**Product**
A 40 mm skid-proof vacuum suction cup on a spring holder, with a push-in hose port at the side.

**Who needs it and why**
- Machine builders who load and unload sheet-metal presses. They fit the cups to their own gripper frames.
- Pressed sheet is oily, and smooth cups slide on it. Sheet heights vary, and the space above the frame is taken.

**Lifting**
- Level lift: 1.9 kg at -60 kPa, with four times that in suction.
- Upright lift: 0.8 kg at -60 kPa, with eight times that in suction.
- Vacuum down to -90 kPa; blow-off pulses up to 10 bar.
- Takes up at least 5 mm of height error, pressing on the sheet with no more than 20 N.

**Fit**
- Frames have plates up to 10 mm thick, with plain 14.2 to 14.5 mm holes drilled for M14 x 1 holders.
- Hose: 6 mm outside (5.85 to 6.15 mm), polyurethane, connected and released by hand.
- The port must keep its direction within 2 degrees either way.
- At most 75 mm long; nothing but the hose farther than 30 mm from the centre line.
- At most 90 g, as robots carry a dozen or more.

**Environment and duty**
- 0 to 60 °C. Mineral pressing oils, some with chlorinated additives.
- Two shifts, about 2 million lifts a year.
- Oil and dirt get sucked in: air passages behind the cup at least 2 mm across.
- A worn cup is changed from the front, with the holder left on the frame.

**Business**
- 5,000 a year.
- Cost to make: 30 euros at most.

The designer's answer:

## What the cup has to carry

A 40 mm circle has 1,257 mm². At -60 kPa it pulls 75 N. The level load of 1.9 kg weighs 18.6 N, a quarter of that. The upright load of 0.8 kg weighs 7.8 N, so the suction is 9.6 times the load. At -90 kPa the cup can pull 113 N, and every piece from the rubber to the frame must stand that.

The upright lift is the harder case for the holder. Its 7.8 N acts sideways at the lip, far in front of the frame.

## Where the air enters

The port can sit on the fixed sleeve or on the moving part. On the sleeve, the hose stands still, but the plunger then needs sliding seals, which add friction and wear over 2 million strokes a year. I put the port on the moving block, 28.5 mm behind the lip. The slide then needs no seal. The price is a hose that moves with the stroke and needs a slack loop.

Air runs from the cup face through a hollow screw with a 3 mm bore, into a 3.5 mm way, round a right angle and out through the fitting. The fitting's bore is 2.5 mm. Its stub reaches partly across the way and leaves a 2.45 mm opening, the narrowest point.

## Gripping through oil

A smooth face would ride on the oil film. The face gets four rings of ribs, 1.5 mm wide and 0.8 mm high, cut by eight radial channels into 32 pads. Oil has somewhere to go, and vacuum reaches the whole face. An unbroken lip outside the ribs seals. The outermost ribs stand 0.9 mm behind it, so the lip touches first. Its rim is cut straight, parallel to the centre line, and touches on the full 40 mm from the start. A rim cut square to the lip's slope would touch at 38.6 mm and pull 70 N at -60 kPa, only 3.8 times the level load.

Nitrile would be the cheaper rubber, but chlorinated additives attack it. The cup is FKM, pressed in a mould. The hose seal and the lip of the fitting's gasket are FKM too, as they meet the oil that is sucked in.

The cup's own web seals the screw. It is 8.2 mm thick free and 7.0 mm clamped, a squeeze of 15 %. A collar on the screw bottoms on the plunger's spigot and sets that squeeze, whatever the fitter's arm does.

## Stroke and spring inside an M14 sleeve

The stroke is 6 mm. An open spring between block and sleeve is the simple layout. Its solid length of about 5.6 mm (7.5 turns of 0.75 mm wire) would add to the overall length, and it would lie open to oil and scrap. I put the spring inside the sleeve, which must be about 20 mm long anyway: a 10 mm plate and two 4 mm nuts take 18 mm. The sleeve is 20.9 mm.

The spring has 5.5 working turns at 7.75 mm mean diameter: 70,000 x 0.75⁴ / (8 x 7.75³ x 5.5) = 1.1 N/mm. It is 20 mm long free and 13.5 mm fitted, so it gives 7 N with the cup out and 13.5 N at full stroke.

The sleeve is aluminium. In brass it would weigh 7 to 8 g more and take up most of the mass margin.

## Keeping the port pointed

A pin in a slot would stop rotation, but carries the load on a line. A hexagon, milled on the plunger's shaft, shares it over six flats. Broaching the hexagon straight into the sleeve fails: the spring pocket behind it is only 9.2 mm across, less than the corners, so the broach would have no way through. The hexagon therefore goes through a separate brass bush, the rotation stopper, which is pressed into the sleeve.

The shaft is 8.9 mm across flats in a 9 mm hexagon. With 0.05 mm a side and contact 2.4 mm from the middle of each flat, it turns 1.2 degrees either way before plating.

## Guiding the plunger against a side load

The shaft runs in the stopper at the front. The end stop's 6.44 mm bush runs in a 6.5 mm bore at the sleeve's rear. With the cup out, the two lands are 17 mm apart and the front one is 43 mm behind the lip. The upright load gives 7.8 x 60 / 17 = 28 N at the front and 20 N at the rear. With a friction of 0.15 that makes 7 N, about the spring's preload. A cup pressed in during an upright lift may therefore not spring out until it is unloaded. Separate bearing bushes would help, but they cost two more pieces and room in the sleeve. I run greased nickel on nickel, a pair that can gall. This stays open: if the guides stick or gall on test, the bushes must go in.

In a level lift the end stop bears on the sleeve's rear face. The weakest section is the relief of the plunger's M4 x 0.5 tail, 3.3 mm across: 113 N / 8.6 mm² = 13 MPa, beside about 120 MPa from tightening the end stop with 0.8 N m. A bought M2 set screw locks the end stop on a plain part of the tail, so it doesn't hurt the thread.

## The hose connection

A bought M5 fitting would also screw into this port, and remains the fallback. I design our own, and so take on the proof of its grip.

An FKM ring seals round the hose. Behind it, six claws of a 0.15 mm spring-steel ring lean inward, and a pull on the hose draws them in. The claw ring's rim lies between a back ring and a guide ring and rolls there as the claws open. An acetal release ring, pressed in by 1 mm, opens them. At 10 bar the largest hose is pushed out with 30 N. Whether the claws hold that is to be tested.

## Making 5,000 a year for 30 euros

The holder's main metal pieces are turned from bar. A die-cast plunger would still need its threads, port and guides machined, and would have to repay a die. The plunger starts as 13 mm hexagon brass, so the block's flats come free. Backing washer, gasket ring and claws are stamped. Only the release ring, the cup, the tube seal and the gasket's bonded lip need moulds.

## Assembly and service

1. Load seal, back ring and claws into the fitting body, press in the guide ring and snap in the release ring.
2. Press the stopper into the empty sleeve and drop the 8.5 mm spring through its hexagon.
3. Grease and insert the plunger, then screw on and lock the end stop.
4. Screw in the fitting with its gasket, using a 2.5 mm key through the hose's bore.
5. Add washer, cup and screw, then the nuts from the rear. They pass over the end stop, which is 12.2 mm across corners.

To change a cup, hold the block by its flats and undo the screw from the front with a 3 mm key.

## Check against the brief

- **Level lift, 1.9 kg with four times the suction:** not shown yet, as the sum leaves only 1 % in hand. The full 40 mm circle gives 1,257 mm² x 0.06 MPa = 75.4 N, and four times the load is 4 x 18.64 N = 74.6 N. A lip 0.23 mm smaller, or one that seals just inside its edge, would use up that 1 %, so the moulding tolerance lies all on the plus side, from 40 to 40.6 mm. The pull is still to be tested, as a weak one can drop a sheet. If it falls short, the lip must be made larger.
- **Upright lift, 0.8 kg with eight times the suction:** met, 9.6 times. Grip on real oily sheet is to be tested.
- **-90 kPa and 10 bar:** to be tested for leakage. At 10 bar the fitting's 1.05 mm wall round the hose seal sees 1 MPa x 4.2 / 1.05 = 4 MPa; the thinner wall farther out lies outside the seal.
- **Height error, 5 mm:** met, 6 mm.
- **Press force, 20 N:** met by the spring at 13.5 N; friction at speed is to be tested.
- **Plate and hole:** met. The 14 mm sleeve passes a 14.2 mm hole, and the nuts' 16.6 mm faces cover a 14.5 mm one. A 10 mm plate and both nuts leave 2.9 mm of sleeve. With the front nut at the sleeve's front end, the release ring stays 3.9 mm clear of the plate at full stroke.
- **Hose, by hand:** to be tested, both grip and release force. The claw ring works close to its strip's elastic limit by my estimate. Its stress round a 6.15 mm hose is still to be calculated; if the claws stay bent, the bought fitting takes over.
- **Port direction, 2 degrees:** met when new, about 1.2 degrees either way as drawn and 1.7 at the limits of tolerance. Wear of 0.01 mm a side would use up the rest, so it is to be measured in the life test.
- **Length, 75 mm:** met, 66 mm. At full stroke the end stop moves 6 mm farther behind the plate.
- **Reach, 30 mm:** met, about 24 mm at the release ring's edge.
- **Mass, 90 g:** met. My first estimate is 68 g; the pieces' volumes add up to about 78 g.
- **Air passage, 2 mm:** met, 2.45 mm.
- **0 to 60 °C and oils:** to be tested. The hose seal and gasket lip meet the oil that is sucked in, and in nitrile they would be attacked by chlorinated additives. A leak there can drop a sheet, so both are FKM like the cup, which costs more. They are still to be soaked in chlorinated oil and tested for leaks, and so is the lip's bond to the gasket's steel ring.
- **2 million lifts a year:** to be tested, above all the greased guides. The spring's wire sees about 720 MPa at full stroke and 375 MPa with the cup out; its fatigue life has to be worked out before release.
- **Cup change from the front:** met.
- **30 euros:** not costed; to be done before release, with the hose seal and gasket lip in FKM. Bar-turned pieces, few moulds and guides without bearing bushes serve it.

design.py (build123d, millimetres) builds the pieces and their assembly, and ends with product, the parts list, where each made piece names the folder of its shop programs. Its other words: bodies: what moves as one, the first standing still; joins: how the copies of a body hold; joints: a tree, each at 0 in the pose drawn; flexible: thin and springy; stops: copies that meet at the end of a range; springs: their two ends; order: each copy with the way it comes from, and how far; show: about six seconds of the product at work; stands: false if it is held, hung or bolted down; mounted: what a wall, door or bench holds; bends: pressed aside as the other moves; part_of: the larger machine; yearly: how many are made in a year; spec: the ratings, loads, sizes and flows of such a product; tools: tool points with their payload; tolerances: datums, sizes and fits that matter, by piece.

FILE: design.py
"""Skid-proof vacuum pad on a spring holder with a side push-in port."""
import math

from build123d import *


# Cup; z runs back from the lip
cup_d, cup_h = 40, 16
lip_t, lip_angle = 1.2, 35
face_angle, face_blend = 13, 4
rib_rings, rib_outer_d, rib_pitch, rib_w, rib_h, rib_corner = 4, 34.6, 2.7, 1.5, 0.8, 0.3
rib_start = 0.9  # the outermost ribs stand this far behind the lip
channels, channel_w = 8, 1.2
recess_d = rib_outer_d - 2 * ((rib_rings - 1) * rib_pitch + rib_w)
boss_d, boss_taper, boss_edge, skirt_blend = 24.8, 6, 1.2, 10
cup_hole_d = 8.6  # stretched over the plunger's spigot
web_squeeze = 1.2  # the screw head presses the rubber web in by this much

# Cup screw, M6 x 1, for a 3 mm hexagon key; z runs from the head's face
screw_at = 6
head_d, head_h, head_edge = 15, 3, 0.5
mouth_d, mouth_depth, mouth_chamfer = 6, 3.5, 0.4
screw_len, screw_d, screw_pitch = 15.5, 6, 1
collar_d, collar_h = 9, 3  # bottoms on the spigot and so sets the rubber's squeeze
screw_run_out, screw_tip_d = 1.5, 4.7  # no relief, so that the hollow shank keeps its section
air_d = 3
screw_key, screw_key_depth = 3, 7.5

# Backing washer
washer_d, washer_t = 21, 2
washer_hole_d = 9.2

# Plunger: spigot, port block, hexagon shaft and stem in one; z runs from the block's front
block_at = cup_h + washer_t
block_af, block_corner_d, block_len = 13, 14.8, 16.5
port_z = 10.5
stroke = 6
stem_play, hex_play = 0.06, 0.1  # greased running fits, with room for the nickel and for what the pressed stopper closes
hex_af, hex_corner_d = 9, 10.1
hex_len = 10.5
stem_d = 6.5
spigot_len = block_at - screw_at - head_h - collar_h
screw_tap_depth, screw_drill_depth = 11, 13
port_d, port_pitch = 5, 0.8  # M5 pneumatic port
port_relief, port_tap_depth, port_drill_depth = 0.8, 7, 8.5
way_d = 3.5
pilot_d, pilot_len, pilot_play = 4.5, 3, 0.03  # centres the end stop's bush on the stem
tail_d, tail_pitch, tail_len, tail_neck_len = 4, 0.5, 7, 1.2  # M4 x 0.5 for the end stop, at 0.8 N m
tail_core_d = 3.3  # the thread's relief, and the plain end on which the set screw bears

# Rotation stopper: a flanged bush, pressed into the sleeve, whose hexagon guides the shaft over the whole stroke; z runs from its mouth
stopper_at = block_at + block_len + stroke
stopper_flange_d, stopper_flange_t = 12.8, 0.6  # the nuts pass over it
stopper_mouth_d = 10.4
stopper_len, stopper_mouth_depth, stopper_corner_d = 10.8, 0.5, 10.25
stopper_press = 0.02  # plain, H6 on h6: 0.02 to 0.04 tight with the nickel

# Sleeve, M14 x 1 for a 14.2 to 14.5 hole in the tool plate; z runs from its front face
sleeve_at = stopper_at + stopper_flange_t
sleeve_d, sleeve_pitch, sleeve_len, sleeve_chamfer = 14, 1, 20.9, 0.7
sleeve_end = sleeve_at + sleeve_len
seat_d, seat_depth = 11.3, 10.6  # deeper than the stopper, which seats on its flange
pocket_d, guide_len = 9.2, 3.5

# Buffer spring: 1.1 N/mm, 7 N extended and 13.5 N at the end of the stroke; it passes the stopper's hexagon
spring_wire, spring_d, spring_coils, spring_free = 0.75, 8.5, 5.5, 20
spring_at = block_at + block_len + hex_len
spring_len = sleeve_end - guide_len - spring_at

# End stop, a flanged bush; z runs from the face that bears on the sleeve
stop_af, stop_corner_d, stop_h, stop_chamfer = 11, 12.2, 4, 0.5
bush_len = 10  # fills the sleeve's guide over the whole stroke
pilot_depth = 3.5
stem_end = sleeve_end - block_at - bush_len
tail_z = stem_end + pilot_len
tail_end = stem_end + bush_len + stop_h
lock_d, lock_pitch, lock_len = 2, 0.4, 4  # ISO 4026 set screw that locks it on the plunger's tail
lock_key, lock_key_depth = 0.9, 1.5

# Lock nuts, M14 x 1, for a 17 mm spanner
nut_af, nut_corner_d, nut_h, nut_chamfer_angle, nut_sink_d = 17, 19.4, 4, 15, 15
nut_at, nut_gap = 47.4, 0.4

# Gasket: a stainless ring with a bonded FKM lip
fitting_d, gasket_t = 10.5, 0.6
gasket_hole_d, gasket_lip_t = 6.8, 0.8

# Push-in fitting for 6 mm tube, 5.85 to 6.15 across; z runs outward from its shoulder
fitting_at = block_af / 2 + gasket_t
fitting_len = 12.7
stub_len, stub_neck_d, stub_neck_len, stub_tip_d = 6.4, 4.4, 1.2, 3.9
fitting_key, fitting_key_depth = 2.5, 3.5  # tightened by a hexagon key through the tube's bore
tube_bore_d = 6.2
tube_depth = 14.5  # from the release ring's face to the tube's stop
seal_seat_d, seal_z, gland_len = 8.4, 2.1, 2.8  # round the largest tube the seal fills 81 % of this gland
ring_seat_d = 9.4  # one bore for back ring, lock claw and guide ring

# Tube seal, alike both ways up: the tube meets a flank and squeezes the lip alone, by 15 to 25 %
seal_d, seal_h, seal_mouth_d, seal_lip_d, seal_lip_w = 8.6, 2.1, 6.8, 5.6, 0.4

# Back ring: its spigot shuts the seal's gland and its rim carries the lock claw; z runs outward from the face that seats in the body
back_len, back_spigot_len, back_land, back_play = 2.35, 0.4, 0.2, 0.05
back_bore_d, back_cone_depth = 6.7, 1.6  # the claws open until their tips, 6.3 across, meet this bore
back_knee_d, back_knee_depth = 7.7, 0.55  # backs the claws' bends against a hard press
back_ring_z = seal_z + gland_len + back_spigot_len

# Lock claw: a ring of full-hard strip with claws that lean toward the tube's stop; a pull on the tube draws their sharp edges into it.
# Its narrow rim is the spring: it rolls in its groove as the claws open, and cocks there when they are pulled
claw_z = back_ring_z + back_len
claw_t, claw_end_play = 0.15, 0.1
groove_band = 0.02  # either way, on each of the three lengths that set the end play
claw_d, claw_ring_d, claw_corner = ring_seat_d - back_play, 8.7, 0.08
claws, claw_w, claw_tip_w, claw_angle, claw_bend_r = 6, 1.3, 1.2, 55, 0.6
claw_root_r, claw_tip_d = 4.2, 5.7
claw_len = (claw_root_r - (claw_bend_r + claw_t) * math.sin(math.radians(claw_angle)) - claw_tip_d / 2) / math.cos(math.radians(claw_angle))

# Guide ring, pressed in until its flange seats on the body; z runs outward from its inner end
guide_flange_t, guide_flange_edge = 0.6, 0.4
guide_press = 0.01  # H6 on h6: 0.01 to 0.03 tight with the nickel
guide_ring_z = claw_z + claw_t + claw_end_play
guide_ring_len = fitting_len + guide_flange_t - guide_ring_z
guide_bore_d, guide_room_d, guide_room_len = 8, 8.45, 1.55

# Release ring; z runs outward from the underside of its oval flange
release_travel = 1
release_clear = 0.3  # left under the flange when the claws are fully open, so that a press on one side opens them all
release_z = guide_ring_z + guide_ring_len + release_travel + release_clear
release_long, release_short, release_t, release_edge = 13.4, 10.8, 1.5, 0.3
release_bore_d, release_draft = 6.25, 0.5  # at the nose; it widens toward the mouth
release_play = 0.1  # of the neck and of the barb, which both guide it
release_neck_d = guide_bore_d - release_play
barb_d = guide_room_d - release_play  # snaps through the guide ring once
nose_d, nose_angle = 7.25, 50  # a cone that bears on the claws' bends, too blunt to wedge between them
slits, slit_w, slit_len = 4, 1, 4  # part the barb into fingers that bend; each is narrower than a claw and ends inside the guide ring
nose_reach = 0.35  # pressed home, the nose stands this far past the claws' seat
release_len = release_z - release_travel - claw_z + nose_reach
barb_z = guide_ring_z + guide_room_len - release_z
tube_stop_z = release_z + release_t - tube_depth

# Edge breaks and lead-ins
edge, lead = 0.2, 0.3
relief_play = 0.5  # of a counterbore over its thread
key_play = 0.05
drill_point = 140

axis_height = cup_d / 2
port_clock, cup_clock, nut_clock, stop_clock, release_clock = 30, 8, -5, 48, -8


def tan(degrees):
    return math.tan(math.radians(degrees))


def point_len(d):
    """The length of a drill's point."""
    return d / 2 / tan(drill_point / 2)


def tapped_hole(d, pitch, relief, tap_depth, drill_depth):
    """Half the section of a counterbored blind thread, from its mouth at z = 0 inward along +z."""
    core, mouth = d - pitch, d + relief_play
    return [(0, 0), (mouth / 2 + edge / 2, 0), (mouth / 2, edge / 2), (mouth / 2, relief), (d / 2, relief), (d / 2, tap_depth),
            (core / 2, tap_depth), (core / 2, drill_depth), (0, drill_depth + point_len(core))]


def threaded_stub(d, length, neck_d, neck_len, tip_d):
    """The outline of a thread with its relief and chamfer, from the shoulder at z = 0 along +z."""
    return [(neck_d / 2, 0), (neck_d / 2, neck_len), (d / 2, neck_len), (d / 2, length - (d - tip_d) / 2), (tip_d / 2, length)]


def corner(sketch, r, z):
    return sketch.vertices().sort_by_distance((r, z, 0))[0]


def rib_top(r):
    return rib_start + (rib_outer_d / 2 - r) * tan(face_angle)


rim_z = lip_t / math.cos(math.radians(lip_angle))  # the rim is cut straight, so that the free lip touches on the full diameter
lip_r = cup_d / 2
web_z = screw_at + head_h - web_squeeze


def make_cup():
    band_r = (lip_r * tan(lip_angle) - rib_top(0) - rib_h) / (tan(lip_angle) - tan(face_angle))
    band = (band_r, rib_top(band_r) + rib_h)
    waist_z = (cup_d / 2 + rim_z / tan(lip_angle) - boss_d / 2 - cup_h * tan(boss_taper)) / (1 / tan(lip_angle) - tan(boss_taper))
    waist = (boss_d / 2 + (cup_h - waist_z) * tan(boss_taper), waist_z)
    with BuildPart() as cup:
        # Ribs: rings, parted by the radial channels and topped by a shallow cone
        with BuildSketch() as ribs:
            for ring in range(rib_rings):
                Circle(rib_outer_d / 2 - ring * rib_pitch)
                if ring < rib_rings - 1:
                    Circle(rib_outer_d / 2 - ring * rib_pitch - rib_w, mode=Mode.SUBTRACT)
            Circle(recess_d / 2 - rib_w, mode=Mode.SUBTRACT)
            with PolarLocations(cup_d / 4, channels):
                Rectangle(cup_d / 2, channel_w, mode=Mode.SUBTRACT)
            fillet(ribs.vertices(), rib_corner)
        extrude(amount=web_z)
        with BuildSketch(Plane.XZ):
            Polygon((0, rib_top(0)), (cup_d / 2, rib_top(cup_d / 2)), (cup_d / 2, rib_top(cup_d / 2) + 2 * rib_h), (0, rib_top(0) + 2 * rib_h), align=None)
        revolve(axis=Axis.Z, mode=Mode.INTERSECT)
        # Skirt and boss
        with BuildSketch(Plane.XZ) as skirt:
            Polygon((0, rib_top(0) + rib_h), band, (lip_r, 0), (cup_d / 2, rim_z), waist, (boss_d / 2, cup_h), (0, cup_h), align=None)
            fillet(corner(skirt, *band), face_blend)
            fillet(corner(skirt, *waist), skirt_blend)
            fillet(corner(skirt, boss_d / 2, cup_h), boss_edge)
        revolve(axis=Axis.Z)
        # Recess for the screw head, and the hole
        with BuildSketch():
            Circle(recess_d / 2)
        extrude(amount=web_z, mode=Mode.SUBTRACT)
        Hole(cup_hole_d / 2)
    return cup.part


def make_cup_screw():
    shoulder = head_h + collar_h
    with BuildPart() as screw:
        with BuildSketch(Plane.XZ) as section:
            Polygon((mouth_d / 2 + mouth_chamfer, 0), (head_d / 2, 0), (head_d / 2, head_h - lead), (head_d / 2 - lead, head_h),
                    (collar_d / 2, head_h), (collar_d / 2, shoulder - lead), (collar_d / 2 - lead, shoulder),
                    (screw_d / 2, shoulder), (screw_d / 2, screw_len - (screw_d - screw_tip_d) / 2), (screw_tip_d / 2, screw_len),
                    (air_d / 2, screw_len), (air_d / 2, mouth_depth + point_len(mouth_d - air_d)), (mouth_d / 2, mouth_depth), (mouth_d / 2, mouth_chamfer), align=None)
            fillet(corner(section, head_d / 2, 0), head_edge)
        revolve(axis=Axis.Z)
        # Key socket
        with BuildSketch():
            RegularPolygon((screw_key + key_play) / 2, 6, major_radius=False)
        extrude(amount=screw_key_depth, mode=Mode.SUBTRACT)
    return screw.part


def make_backing_washer():
    with BuildPart() as washer:
        with BuildSketch():
            Circle(washer_d / 2)
            Circle(washer_hole_d / 2, mode=Mode.SUBTRACT)
        extrude(amount=washer_t)
    return washer.part


def make_plunger():
    stem_r, pilot_r, hex_end = (stem_d - stem_play) / 2, (pilot_d - pilot_play) / 2, block_len + hex_len
    tail = [(r, tail_z + z) for r, z in threaded_stub(tail_d, tail_len, tail_core_d, tail_neck_len, tail_core_d)]
    with BuildPart() as plunger:
        with BuildSketch(Plane.XZ):
            Polygon((0, -spigot_len), (collar_d / 2 - lead, -spigot_len), (collar_d / 2, lead - spigot_len), (collar_d / 2, 0),
                    (block_corner_d / 2, 0), (block_corner_d / 2, block_len), (hex_corner_d / 2, block_len),
                    (hex_corner_d / 2, hex_end - lead), (hex_corner_d / 2 - lead, hex_end), (stem_r, hex_end),
                    (stem_r, stem_end - edge), (stem_r - edge, stem_end), (pilot_r, stem_end), (pilot_r, tail_z - lead), (pilot_r - lead, tail_z), *tail,
                    (tail_core_d / 2, tail_end - lead), (tail_core_d / 2 - lead, tail_end), (0, tail_end), align=None)
        revolve(axis=Axis.Z)
        # Flats of the port block, and those that run in the rotation stopper
        for z, length, af in ((0, block_len, block_af), (block_len, hex_len, hex_af - hex_play)):
            with BuildSketch(Plane.XY.offset(z)):
                Circle(block_af)
                RegularPolygon(af / 2, 6, major_radius=False, mode=Mode.SUBTRACT)
            extrude(amount=length, mode=Mode.SUBTRACT)
        # Thread for the cup screw
        with BuildSketch(Plane.XZ):
            Polygon(*[(r, z - spigot_len) for r, z in tapped_hole(screw_d, screw_pitch, screw_run_out, screw_tap_depth, screw_drill_depth)], align=None)
        revolve(axis=Axis.Z, mode=Mode.SUBTRACT)
        # Air way to the port
        with BuildSketch(Plane.XZ):
            Polygon((0, 0), (way_d / 2, 0), (way_d / 2, port_z), (0, port_z + point_len(way_d)), align=None)
        revolve(axis=Axis.Z, mode=Mode.SUBTRACT)
        # Port thread
        with BuildSketch(Plane.YZ):
            Polygon(*[(block_af / 2 - z, port_z + r) for r, z in tapped_hole(port_d, port_pitch, port_relief, port_tap_depth, port_drill_depth)], align=None)
        revolve(axis=Axis((0, 0, port_z), (0, 1, 0)), mode=Mode.SUBTRACT)
    return plunger.part


def make_sleeve():
    floor = sleeve_len - guide_len
    with BuildPart() as sleeve:
        with BuildSketch(Plane.XZ):
            Polygon((seat_d / 2 + edge, 0), (sleeve_d / 2 - sleeve_chamfer, 0), (sleeve_d / 2, sleeve_chamfer),
                    (sleeve_d / 2, sleeve_len - sleeve_chamfer), (sleeve_d / 2 - sleeve_chamfer, sleeve_len),
                    (stem_d / 2 + lead, sleeve_len), (stem_d / 2, sleeve_len - lead), (stem_d / 2, floor + edge), (stem_d / 2 + edge, floor),
                    (pocket_d / 2, floor), (pocket_d / 2, seat_depth + lead), (pocket_d / 2 + lead, seat_depth),
                    (seat_d / 2, seat_depth), (seat_d / 2, edge), align=None)
        revolve(axis=Axis.Z)
    return sleeve.part


stopper_bore_d = hex_af - edge  # the broach's pilot
stopper_cone = (stopper_mouth_d - stopper_bore_d) / 2 * tan(30)


def make_rotation_stopper():
    r, flange_r, bore_r = (seat_d + stopper_press) / 2, stopper_flange_d / 2, stopper_bore_d / 2
    with BuildPart() as stopper:
        with BuildSketch(Plane.XZ):
            Polygon((stopper_mouth_d / 2 + edge, 0), (flange_r - edge, 0), (flange_r, edge), (flange_r, stopper_flange_t), (r, stopper_flange_t),
                    (r, stopper_len - lead), (r - edge / 2, stopper_len), (bore_r + lead, stopper_len), (bore_r, stopper_len - lead),
                    (bore_r, stopper_mouth_depth + stopper_cone), (stopper_mouth_d / 2, stopper_mouth_depth), (stopper_mouth_d / 2, edge), align=None)
        revolve(axis=Axis.Z)
        # Hexagon with blunt corners
        with BuildSketch():
            RegularPolygon(hex_af / 2, 6, major_radius=False)
            RegularPolygon(stopper_corner_d / 2, 6, major_radius=False, rotation=30, mode=Mode.INTERSECT)
        extrude(amount=stopper_len, mode=Mode.SUBTRACT)
    return stopper.part


def make_buffer_spring():
    with BuildPart() as spring:
        with BuildSketch():
            Circle(spring_d / 2)
            Circle(spring_d / 2 - spring_wire, mode=Mode.SUBTRACT)
        extrude(amount=spring_len)
    return spring.part


def make_end_stop():
    r, bush_r = stop_corner_d / 2, (stem_d - stem_play) / 2
    with BuildPart() as stop:
        with BuildSketch(Plane.XZ):
            Polygon((pilot_d / 2 + edge, -bush_len), (bush_r - edge, -bush_len), (bush_r, edge - bush_len), (bush_r, 0), (r - stop_chamfer, 0),
                    (r, stop_chamfer), (r, stop_h - stop_chamfer), (r - stop_chamfer, stop_h), (tail_d / 2, stop_h),
                    (tail_d / 2, pilot_depth - bush_len), (pilot_d / 2, pilot_depth - bush_len), (pilot_d / 2, edge - bush_len), align=None)
        revolve(axis=Axis.Z)
        with BuildSketch(Plane.XY.offset(-bush_len)):
            RegularPolygon(stop_af / 2, 6, major_radius=False)
        extrude(amount=bush_len + stop_h, mode=Mode.INTERSECT)
        # Thread for the set screw
        with BuildSketch(Plane.XZ):
            with Locations((0, stop_h / 2)):
                Circle(lock_d / 2)
        extrude(amount=-stop_af / 2, mode=Mode.SUBTRACT)
    return stop.part


def make_set_screw():
    with BuildPart() as screw:
        Cylinder(lock_d / 2, lock_len, align=(Align.CENTER, Align.CENTER, Align.MAX))
        chamfer(screw.edges().sort_by(Axis.Z)[0], lock_d / 8)
        with BuildSketch():
            RegularPolygon(lock_key / 2, 6, major_radius=False)
        extrude(amount=-lock_key_depth, mode=Mode.SUBTRACT)
    return screw.part


nut_face_d = nut_af - 2 * edge
nut_chamfer = (nut_corner_d - nut_face_d) / 2 * tan(nut_chamfer_angle)


def make_lock_nut():
    sink = (nut_sink_d - sleeve_d) / 2 * tan(30)
    with BuildPart() as nut:
        with BuildSketch(Plane.XZ):
            Polygon((nut_sink_d / 2, 0), (nut_face_d / 2, 0), (nut_corner_d / 2, nut_chamfer), (nut_corner_d / 2, nut_h - nut_chamfer),
                    (nut_face_d / 2, nut_h), (nut_sink_d / 2, nut_h), (sleeve_d / 2, nut_h - sink), (sleeve_d / 2, sink), align=None)
        revolve(axis=Axis.Z)
        with BuildSketch():
            RegularPolygon(nut_af / 2, 6, major_radius=False)
        extrude(amount=nut_h, mode=Mode.INTERSECT)
    return nut.part


def make_gasket_ring():
    with BuildPart() as ring:
        with BuildSketch():
            Circle(fitting_d / 2)
            Circle(gasket_hole_d / 2, mode=Mode.SUBTRACT)
        extrude(amount=gasket_t / 2, both=True)
    return ring.part


def make_gasket_lip():
    inner, outer = port_d / 2 - edge / 2, gasket_hole_d / 2
    with BuildPart() as lip:
        with BuildSketch(Plane.XZ):
            Polygon((inner, -gasket_lip_t / 2), (outer - edge / 2, -gasket_lip_t / 2), (outer, -gasket_t / 2),
                    (outer, gasket_t / 2), (outer - edge / 2, gasket_lip_t / 2), (inner, gasket_lip_t / 2), align=None)
        revolve(axis=Axis.Z)
    return lip.part


def make_fitting_body():
    r = fitting_d / 2
    stub = [(x, -z) for x, z in threaded_stub(port_d, stub_len, stub_neck_d, stub_neck_len, stub_tip_d)[::-1]]
    with BuildPart() as body:
        with BuildSketch(Plane.XZ):
            Polygon((fitting_key / 2, -stub_len), *stub, (r - edge, 0), (r, edge), (r, fitting_len),
                    (ring_seat_d / 2 + edge, fitting_len), (ring_seat_d / 2, fitting_len - edge), (ring_seat_d / 2, back_ring_z),
                    (seal_seat_d / 2 + edge, back_ring_z), (seal_seat_d / 2, back_ring_z - lead),
                    (seal_seat_d / 2, seal_z), (tube_bore_d / 2 + edge, seal_z), (tube_bore_d / 2, seal_z - edge), (tube_bore_d / 2, tube_stop_z),
                    (fitting_key / 2, tube_stop_z), align=None)
        revolve(axis=Axis.Z)
        # Key socket
        with BuildSketch(Plane.XY.offset(tube_stop_z)):
            RegularPolygon((fitting_key + key_play) / 2, 6, major_radius=False)
        extrude(amount=-fitting_key_depth, mode=Mode.SUBTRACT)
    return body.part


seal_flank = (seal_h - seal_lip_w) / 2


def make_tube_seal():
    with BuildPart() as seal:
        with BuildSketch(Plane.XZ):
            Polygon((seal_mouth_d / 2, 0), (seal_d / 2 - lead, 0), (seal_d / 2, lead), (seal_d / 2, seal_h - lead), (seal_d / 2 - lead, seal_h),
                    (seal_mouth_d / 2, seal_h), (seal_lip_d / 2, seal_h - seal_flank), (seal_lip_d / 2, seal_flank), align=None)
        revolve(axis=Axis.Z)
    return seal.part


def make_back_ring():
    r, spigot_r = (ring_seat_d - back_play) / 2, (seal_seat_d - back_play) / 2
    with BuildPart() as ring:
        with BuildSketch(Plane.XZ):
            Polygon((back_bore_d / 2, -back_spigot_len), (spigot_r, -back_spigot_len), (spigot_r, 0), (r - edge / 2, 0), (r, lead), (r, back_len),
                    (r - back_land, back_len), (back_knee_d / 2, back_len - back_knee_depth), (back_bore_d / 2, back_len - back_cone_depth), align=None)
        revolve(axis=Axis.Z)
    return ring.part


def make_lock_claw():
    with BuildPart() as claw:
        with BuildSketch(Plane.XZ):
            with BuildLine():
                bend = JernArc((claw_root_r, claw_t / 2), (-1, 0), claw_bend_r + claw_t / 2, claw_angle)
            trace(line_width=claw_t)
        extrude(amount=claw_w / 2, both=True)
        # Blade
        knee, slope = bend @ 1, bend % 1
        with BuildSketch(Plane((knee.X, 0, knee.Y), x_dir=(slope.X, 0, slope.Y), z_dir=(-slope.Y, 0, slope.X))):
            Polygon((0, -claw_w / 2), (claw_len, -claw_tip_w / 2), (claw_len, claw_tip_w / 2), (0, claw_w / 2), align=None)
        extrude(amount=claw_t / 2, both=True)
    with BuildPart() as ring:
        # Rim, with the claws' roots blended into it
        with BuildSketch() as rim:
            Circle(claw_d / 2)
            Circle(claw_ring_d / 2, mode=Mode.SUBTRACT)
            with PolarLocations(claw_root_r, claws):
                Rectangle(claw_ring_d / 2 - claw_root_r + claw_t, claw_w, align=(Align.MIN, Align.CENTER))
            fillet(rim.vertices().group_by(lambda vertex: round(Vector(vertex).length, 3))[1], claw_corner)
        extrude(amount=claw_t)
        with PolarLocations(0, claws):
            add(claw.part)
    return ring.part


def make_guide_ring():
    r, neck = (ring_seat_d + guide_press) / 2, guide_ring_len - guide_flange_t
    with BuildPart() as ring:
        with BuildSketch(Plane.XZ) as section:
            Polygon((guide_room_d / 2, 0), (r - edge / 2, 0), (r, lead), (r, neck), (fitting_d / 2, neck), (fitting_d / 2, guide_ring_len),
                    (guide_bore_d / 2 + lead, guide_ring_len), (guide_bore_d / 2, guide_ring_len - lead),
                    (guide_bore_d / 2, guide_room_len), (guide_room_d / 2, guide_room_len), align=None)
            fillet(corner(section, fitting_d / 2, guide_ring_len), guide_flange_edge)
        revolve(axis=Axis.Z)
    return ring.part


release_mouth_r = release_bore_d / 2 + (release_len + release_t) * tan(release_draft)


def make_release_ring():
    cone = (barb_d - nose_d) / 2 * tan(nose_angle)
    with BuildPart() as slit:
        with BuildSketch(Plane.YZ):
            with Locations((0, -release_len)):
                SlotOverall(2 * slit_len, slit_w, rotation=90)
        extrude(amount=barb_d)
    with BuildPart() as ring:
        # Oval flange for the finger
        with BuildSketch():
            Ellipse(release_long / 2, release_short / 2)
        extrude(amount=release_t)
        fillet(ring.edges().group_by(Axis.Z)[-1], release_edge)
        # Neck, barb and the nose that opens the claws
        with BuildSketch(Plane.XZ) as section:
            Polygon((0, edge), (0, -release_len), (nose_d / 2, -release_len), (barb_d / 2, cone - release_len), (barb_d / 2, barb_z),
                    (release_neck_d / 2, barb_z), (release_neck_d / 2, 0), (fitting_d / 2 - edge, 0), (fitting_d / 2 - edge, edge), align=None)
            fillet(corner(section, release_neck_d / 2, 0), release_edge)
        revolve(axis=Axis.Z)
        # Bore for the tube
        with BuildSketch(Plane.XZ):
            Polygon((0, -release_len), (release_bore_d / 2, -release_len),
                    (release_mouth_r, release_t - edge / 2), (release_mouth_r + edge / 2, release_t), (0, release_t), align=None)
        revolve(axis=Axis.Z, mode=Mode.SUBTRACT)
        # Slits between the fingers, round at the root
        with PolarLocations(0, slits):
            add(slit.part, mode=Mode.SUBTRACT)
    return ring.part


def on_axis(x, clock=0):
    """A place on the centre line, with the piece's z along it and its y at the clock angle."""
    return Plane((x, 0, axis_height), x_dir=(0, 0, 1), z_dir=(1, 0, 0)).location * Rot(0, 0, clock)


def on_port(z, clock=0):
    """A place on the port's axis, measured from the fitting's shoulder."""
    return on_axis(block_at + port_z, port_clock) * Rot(-90, 0, 0) * Pos(0, 0, fitting_at + z) * Rot(0, 0, clock)


def spot(place):
    return [round(v, 3) for v in place.position]


def outward(clock):
    return [0, -math.cos(math.radians(clock)), -math.sin(math.radians(clock))]


def thread(male, d, pitch, start, end):
    return {"male": male, "d": d, "pitch": pitch, "from": start, "to": end}


def running_flats(af, z):
    """The tolerance of the six flats of a sliding hexagon."""
    return [{"at": spot(Rot(0, 0, 60 * k) * Pos(0, af / 2, z)), "place": 0.01, "ra": 0.8} for k in range(6)]


def on_finger(r, z):
    """A point in the middle of one of the release ring's fingers."""
    return spot(Rot(0, 0, 180 / slits) * Pos(r, 0, z))


if __name__ == "__main__":
    lock_nut = make_lock_nut()
    assembly = Compound(children=[
        on_axis(sleeve_at) * make_sleeve(),  # Sleeve-1
        on_axis(stopper_at, port_clock) * make_rotation_stopper(),  # Rotation stopper-1
        *[on_axis(nut_at + k * (nut_h + nut_gap), nut_clock) * lock_nut for k in range(2)],  # Lock nut
        on_axis(spring_at) * make_buffer_spring(),  # Buffer spring-1
        on_axis(block_at, port_clock) * make_plunger(),  # Plunger-1
        on_axis(sleeve_end, stop_clock) * make_end_stop(),  # End stop-1
        on_axis(sleeve_end + stop_h / 2, stop_clock) * Rot(-90, 0, 0) * Pos(0, 0, tail_core_d / 2 + lock_len) * make_set_screw(),  # Set screw-1
        on_axis(cup_h) * make_backing_washer(),  # Backing washer-1
        on_axis(0, cup_clock) * make_cup(),  # Suction cup-1
        on_axis(screw_at) * make_cup_screw(),  # Cup screw-1
        on_port(-gasket_t / 2) * make_gasket_ring(),  # Gasket ring-1
        on_port(-gasket_t / 2) * make_gasket_lip(),  # Gasket lip-1
        on_port(0) * make_fitting_body(),  # Fitting body-1
        on_port(seal_z) * make_tube_seal(),  # Tube seal-1
        on_port(back_ring_z) * make_back_ring(),  # Back ring-1
        on_port(claw_z) * make_lock_claw(),  # Lock claw-1
        on_port(guide_ring_z) * make_guide_ring(),  # Guide ring-1
        on_port(release_z, release_clock) * make_release_ring(),  # Release ring-1
    ])

back, front = [1, 0, 0], [-1, 0, 0]
port_out, port_in = outward(port_clock), outward(port_clock + 180)

product = {
    "name": "Skid-proof vacuum suction cup, 40 mm, on a spring holder with side port",
    "yearly": 5000,
    "part_of": "robot's vacuum gripper frame",
    "stands": False,
    "mounted": ["Lock nut-1", "Lock nut-2"],  # they stand close together, as delivered; in use they are run apart and clamp the tool plate
    "pieces": {
        "Sleeve": {"folder": "sleeve", "material": "aluminium 6061-T6", "finish": "nickel",
                   "threads": [thread(True, sleeve_d, sleeve_pitch, [0, 0, 0], [0, 0, sleeve_len])]},
        "Rotation stopper": {"folder": "rotation_stopper", "material": "brass C360", "finish": "nickel"},
        "Lock nut": {"folder": "lock_nut", "material": "free-cutting steel 11SMnPb30", "finish": "zinc steel",
                     "threads": [thread(False, sleeve_d, sleeve_pitch, [0, 0, 0], [0, 0, nut_h])]},
        "Buffer spring": {"folder": "buffer_spring", "material": "stainless steel 304", "finish": "stainless steel"},
        "Plunger": {"folder": "plunger", "material": "brass C360", "finish": "nickel",
                    "threads": [thread(False, screw_d, screw_pitch, [0, 0, screw_run_out - spigot_len], [0, 0, screw_tap_depth - spigot_len]),
                                thread(True, tail_d, tail_pitch, [0, 0, tail_z + tail_neck_len], [0, 0, tail_z + tail_len]),
                                thread(False, port_d, port_pitch, [0, block_af / 2 - port_relief, port_z], [0, block_af / 2 - port_tap_depth, port_z])]},
        "End stop": {"folder": "end_stop", "material": "brass C360", "finish": "nickel",
                     "threads": [thread(False, tail_d, tail_pitch, [0, 0, pilot_depth - bush_len], [0, 0, stop_h]),
                                 thread(False, lock_d, lock_pitch, [0, stop_af / 2, stop_h / 2], [0, tail_d / 2, stop_h / 2])]},
        "Set screw": {"bought": "ISO4026 M2x4", "finish": "stainless steel"},
        "Backing washer": {"folder": "backing_washer", "material": "steel DC01", "finish": "nickel"},
        "Suction cup": {"folder": "suction_cup", "material": "rubber FKM", "finish": "#8497a3 rubber"},
        "Cup screw": {"folder": "cup_screw", "material": "stainless steel 303", "finish": "stainless steel",
                      "threads": [thread(True, screw_d, screw_pitch, [0, 0, head_h + collar_h + screw_run_out], [0, 0, screw_len])]},
        "Gasket ring": {"folder": "gasket_ring", "material": "stainless steel 304", "finish": "stainless steel"},
        "Gasket lip": {"folder": "gasket_lip", "material": "rubber FKM", "finish": "black rubber"},
        "Fitting body": {"folder": "fitting_body", "material": "brass C360", "finish": "nickel",
                         "threads": [thread(True, port_d, port_pitch, [0, 0, -stub_neck_len], [0, 0, -stub_len])]},
        "Tube seal": {"folder": "tube_seal", "material": "rubber FKM", "finish": "black rubber"},
        "Back ring": {"folder": "back_ring", "material": "brass C360", "finish": "brass"},
        "Lock claw": {"folder": "lock_claw", "material": "stainless spring steel 301", "finish": "stainless steel", "flexible": True},
        "Guide ring": {"folder": "guide_ring", "material": "brass C360", "finish": "nickel"},
        "Release ring": {"folder": "release_ring", "material": "acetal (POM)", "finish": "#1450b4 plastic",
                         "flexible": True},
    },
    "bodies": {
        "sleeve": ["Sleeve-1", "Rotation stopper-1", "Lock nut-1", "Lock nut-2"],
        "plunger": ["Plunger-1", "End stop-1", "Set screw-1", "Backing washer-1", "Suction cup-1", "Cup screw-1", "Gasket ring-1", "Gasket lip-1",
                    "Fitting body-1", "Tube seal-1", "Back ring-1", "Lock claw-1", "Guide ring-1"],
        "release ring": ["Release ring-1"],
    },
    "joins": [
        ["Rotation stopper-1", "Sleeve-1", "press"],
        ["Guide ring-1", "Fitting body-1", "press"],
        ["Tube seal-1", "Fitting body-1", "press"],  # rubber, pushed into its seat by hand
        ["Gasket lip-1", "Gasket ring-1", "overmould"],
    ],
    "joints": [
        {"name": "buffer", "type": "slide", "on": "sleeve", "moves": "plunger", "at": spot(on_axis(sleeve_at)), "axis": back, "range": [0, stroke]},
        {"name": "release", "type": "turn-slide", "on": "plunger", "moves": "release ring", "at": spot(on_port(release_z)), "axis": port_in,
         "range": {"slide": [0, release_travel]}},  # the ring turns all round
    ],
    "stops": [
        {"joint": "buffer", "at": 0, "between": ["End stop-1", "Sleeve-1"]},
        {"joint": "buffer", "at": stroke, "between": ["Plunger-1", "Rotation stopper-1"]},
        {"joint": "release.slide", "at": 0, "between": ["Release ring-1", "Guide ring-1"]},
        {"joint": "release.slide", "at": release_travel, "between": ["Release ring-1", "Lock claw-1"]},  # the open claws lie against the back ring
    ],
    "springs": [{"copy": "Buffer spring-1", "from": ["plunger", spot(on_axis(spring_at))], "to": ["sleeve", spot(on_axis(spring_at + spring_len))]}],
    "bends": [["Lock claw-1", "Release ring-1"]],  # the claws push the ring off as they shut; it is loose over the outer 0.8 mm of its travel
    # No electrics and no drives. The supply is vacuum, to -90 kPa, from the machine's ejector through a 6 x 4 tube in the side port.
    "tools": [{"on": "Suction cup-1", "at": spot(on_axis(0)), "payload_kg": 1.9}],  # a level lift: a quarter of the cup's pull at -60 kPa
    "order": [
        {"group": "fitting", "steps": [
            {"put": ["Fitting body-1"]},
            {"put": ["Tube seal-1"], "from": port_out, "travel": 14},
            {"put": ["Back ring-1"], "from": port_out, "travel": 12},
            {"put": ["Lock claw-1"], "from": port_out, "travel": 10},
            {"put": ["Guide ring-1"], "from": port_out, "travel": 10},
            {"put": ["Release ring-1"], "from": port_out, "travel": 10},
        ]},
        # The lip is not put into the ring, but moulded in it
        {"group": "gasket", "steps": [{"put": ["Gasket ring-1"]}, {"put": ["Gasket lip-1"], "from": port_out, "travel": 5}]},
        {"put": ["Sleeve-1"]},
        {"put": ["Rotation stopper-1"], "from": front, "travel": 15},
        {"put": ["Buffer spring-1"], "from": front, "travel": 25},
        {"put": ["Plunger-1"], "from": front, "travel": 30},
        {"put": ["End stop-1"], "from": back, "travel": 20},
        {"put": ["Set screw-1"], "from": outward(stop_clock), "travel": 8},
        {"put": ["@gasket"], "from": port_out, "travel": 10},
        {"put": ["@fitting"], "from": port_out, "travel": 12},
        {"put": ["Backing washer-1"], "from": front, "travel": 12},
        {"put": ["Suction cup-1"], "from": front, "travel": 12},
        {"put": ["Cup screw-1"], "from": front, "travel": 25},
        {"put": ["Lock nut-1"], "from": back, "travel": 25},
        {"put": ["Lock nut-2"], "from": back, "travel": 20},
    ],
    "show": [
        {"move": {"release.slide": release_travel}, "seconds": 0.5},
        {"move": {"release.slide": 0}, "seconds": 0.5},
        {"move": {"buffer": stroke}, "seconds": 1.2},
        {"move": {"buffer": 0}, "seconds": 1.2},
        {"move": {"buffer": stroke}, "seconds": 1.2},
        {"move": {"buffer": 0}, "seconds": 1.2},
    ],
    # Sizes hold before plating
    "tolerances": {
        "Sleeve": {"general": "ISO 2768-mK", "datums": [[pocket_d / 2, 0, sleeve_len]],
                   "features": [{"at": [0, 0, sleeve_len - guide_len / 2], "size": "H7", "ra": 0.8}, {"at": [0, 0, seat_depth / 2], "size": "H6", "ra": 0.8}]},
        "Rotation stopper": {"general": "ISO 2768-mK", "datums": [[(seat_d + stopper_flange_d) / 4, 0, stopper_flange_t], [(seat_d + stopper_press) / 2, 0, stopper_len / 2]],
                             "features": [{"at": [(seat_d + stopper_press) / 2, 0, stopper_len / 2], "size": "h6", "ra": 0.8},
                                          *running_flats(hex_af, stopper_len / 2)]},
        "Plunger": {"general": "ISO 2768-mK", "datums": [[(pilot_d + stem_d) / 4, 0, stem_end], [(pilot_d - pilot_play) / 2, 0, stem_end + pilot_len / 2]],
                    "features": [{"at": [(pilot_d - pilot_play) / 2, 0, stem_end + pilot_len / 2], "size": "h7"},
                                 {"at": [(stem_d - stem_play) / 2, 0, stem_end - pilot_len], "size": "h9"},
                                 {"at": [hex_corner_d / 2, 0, block_len + hex_len / 2], "size": "h9"},
                                 {"at": [collar_d / 2, 0, -spigot_len / 2], "size": "h11"},
                                 *running_flats(hex_af - hex_play, block_len + hex_len / 2)]},
        "End stop": {"general": "ISO 2768-mK", "datums": [[(pilot_d + stem_d) / 4, 0, -bush_len], [pilot_d / 2, 0, pilot_len / 2 - bush_len]],
                     "features": [{"at": [pilot_d / 2, 0, pilot_len / 2 - bush_len], "size": "H7"},
                                  {"at": [(stem_d - stem_play) / 2, 0, -bush_len / 2], "size": "h7", "position": 0.02, "ra": 0.8}]},
        "Suction cup": {"general": "ISO 2768-mK", "datums": [[(cup_hole_d + boss_d) / 4, 0, cup_h]],
                        "features": [{"at": [cup_d / 2, 0, rim_z / 2], "size": [0, 0.6]}]},  # never smaller, as the level lift needs the full circle
        "Fitting body": {"general": "ISO 2768-fH", "datums": [[fitting_d / 2 - edge / 2, 0, fitting_len]],
                         "features": [{"at": [0, 0, (guide_ring_z + fitting_len) / 2], "size": "H6", "ra": 0.8},
                                      {"at": [0, 0, seal_z + seal_h / 2], "size": "H9", "ra": 0.8},
                                      {"at": [0, 0, (tube_stop_z + seal_z) / 2], "size": "H11"},
                                      {"at": [ring_seat_d / 2 - edge, 0, back_ring_z], "place": groove_band}]},
        "Back ring": {"general": "ISO 2768-fH", "datums": [[(seal_seat_d + ring_seat_d) / 4, 0, 0]],
                      "features": [{"at": [(ring_seat_d - back_play) / 2, 0, back_len / 2], "size": "h8"},
                                   {"at": [(seal_seat_d - back_play) / 2, 0, -back_spigot_len / 2], "size": "h9"},
                                   {"at": [0, 0, 0], "size": "H9"},
                                   {"at": [(ring_seat_d - back_play - back_land) / 2, 0, back_len], "place": groove_band}]},
        "Lock claw": {"general": "ISO 2768-fH", "datums": [[(claw_d + claw_ring_d) / 4, 0, 0]],
                      "features": [{"at": [claw_d / 2, 0, claw_t / 2], "size": "h10"}]},
        "Guide ring": {"general": "ISO 2768-fH", "datums": [[fitting_d / 2 - edge, 0, guide_ring_len - guide_flange_t]],
                       "features": [{"at": [(ring_seat_d + guide_press) / 2, 0, guide_room_len], "size": "h6", "ra": 0.8},
                                    {"at": [0, 0, guide_room_len / 2], "size": "H8", "ra": 0.8},
                                    {"at": [0, 0, (guide_room_len + guide_ring_len) / 2], "size": "H8", "ra": 0.8},
                                    {"at": [(guide_room_d + ring_seat_d) / 4, 0, 0], "place": groove_band}]},
        "Release ring": {"general": "ISO 2768-fH", "datums": [[fitting_d / 2, 0, 0]],
                         "features": [{"at": on_finger(release_neck_d / 2, barb_z / 2), "size": [-0.07, 0.02]},
                                      {"at": on_finger(barb_d / 2, barb_z - edge), "size": [-0.07, 0.02]},
                                      {"at": on_finger(release_bore_d / 2, edge - release_len), "size": [0, 0.09]},
                                      {"at": on_finger((nose_d + release_bore_d) / 4, -release_len), "place": 0.05}]},
    },
    "spec": {
        "grams": 68,
        "size": [None, None, cup_d],
        "mates": [["Sleeve-1", "M14x1"]],
        "celsius": [0, 60],
        "loads": [{"on": "Cup screw-1", "newtons": 113, "way": front},  # all that the cup can pull at -90 kPa
                  {"in": "Fitting body-1", "bar": 10}],
        "flows": [{"of": "air", "bar": -0.9, "in": spot(on_axis(screw_at + 1)), "out": spot(on_port(release_z)), "bore": 2.4}],
    },
}
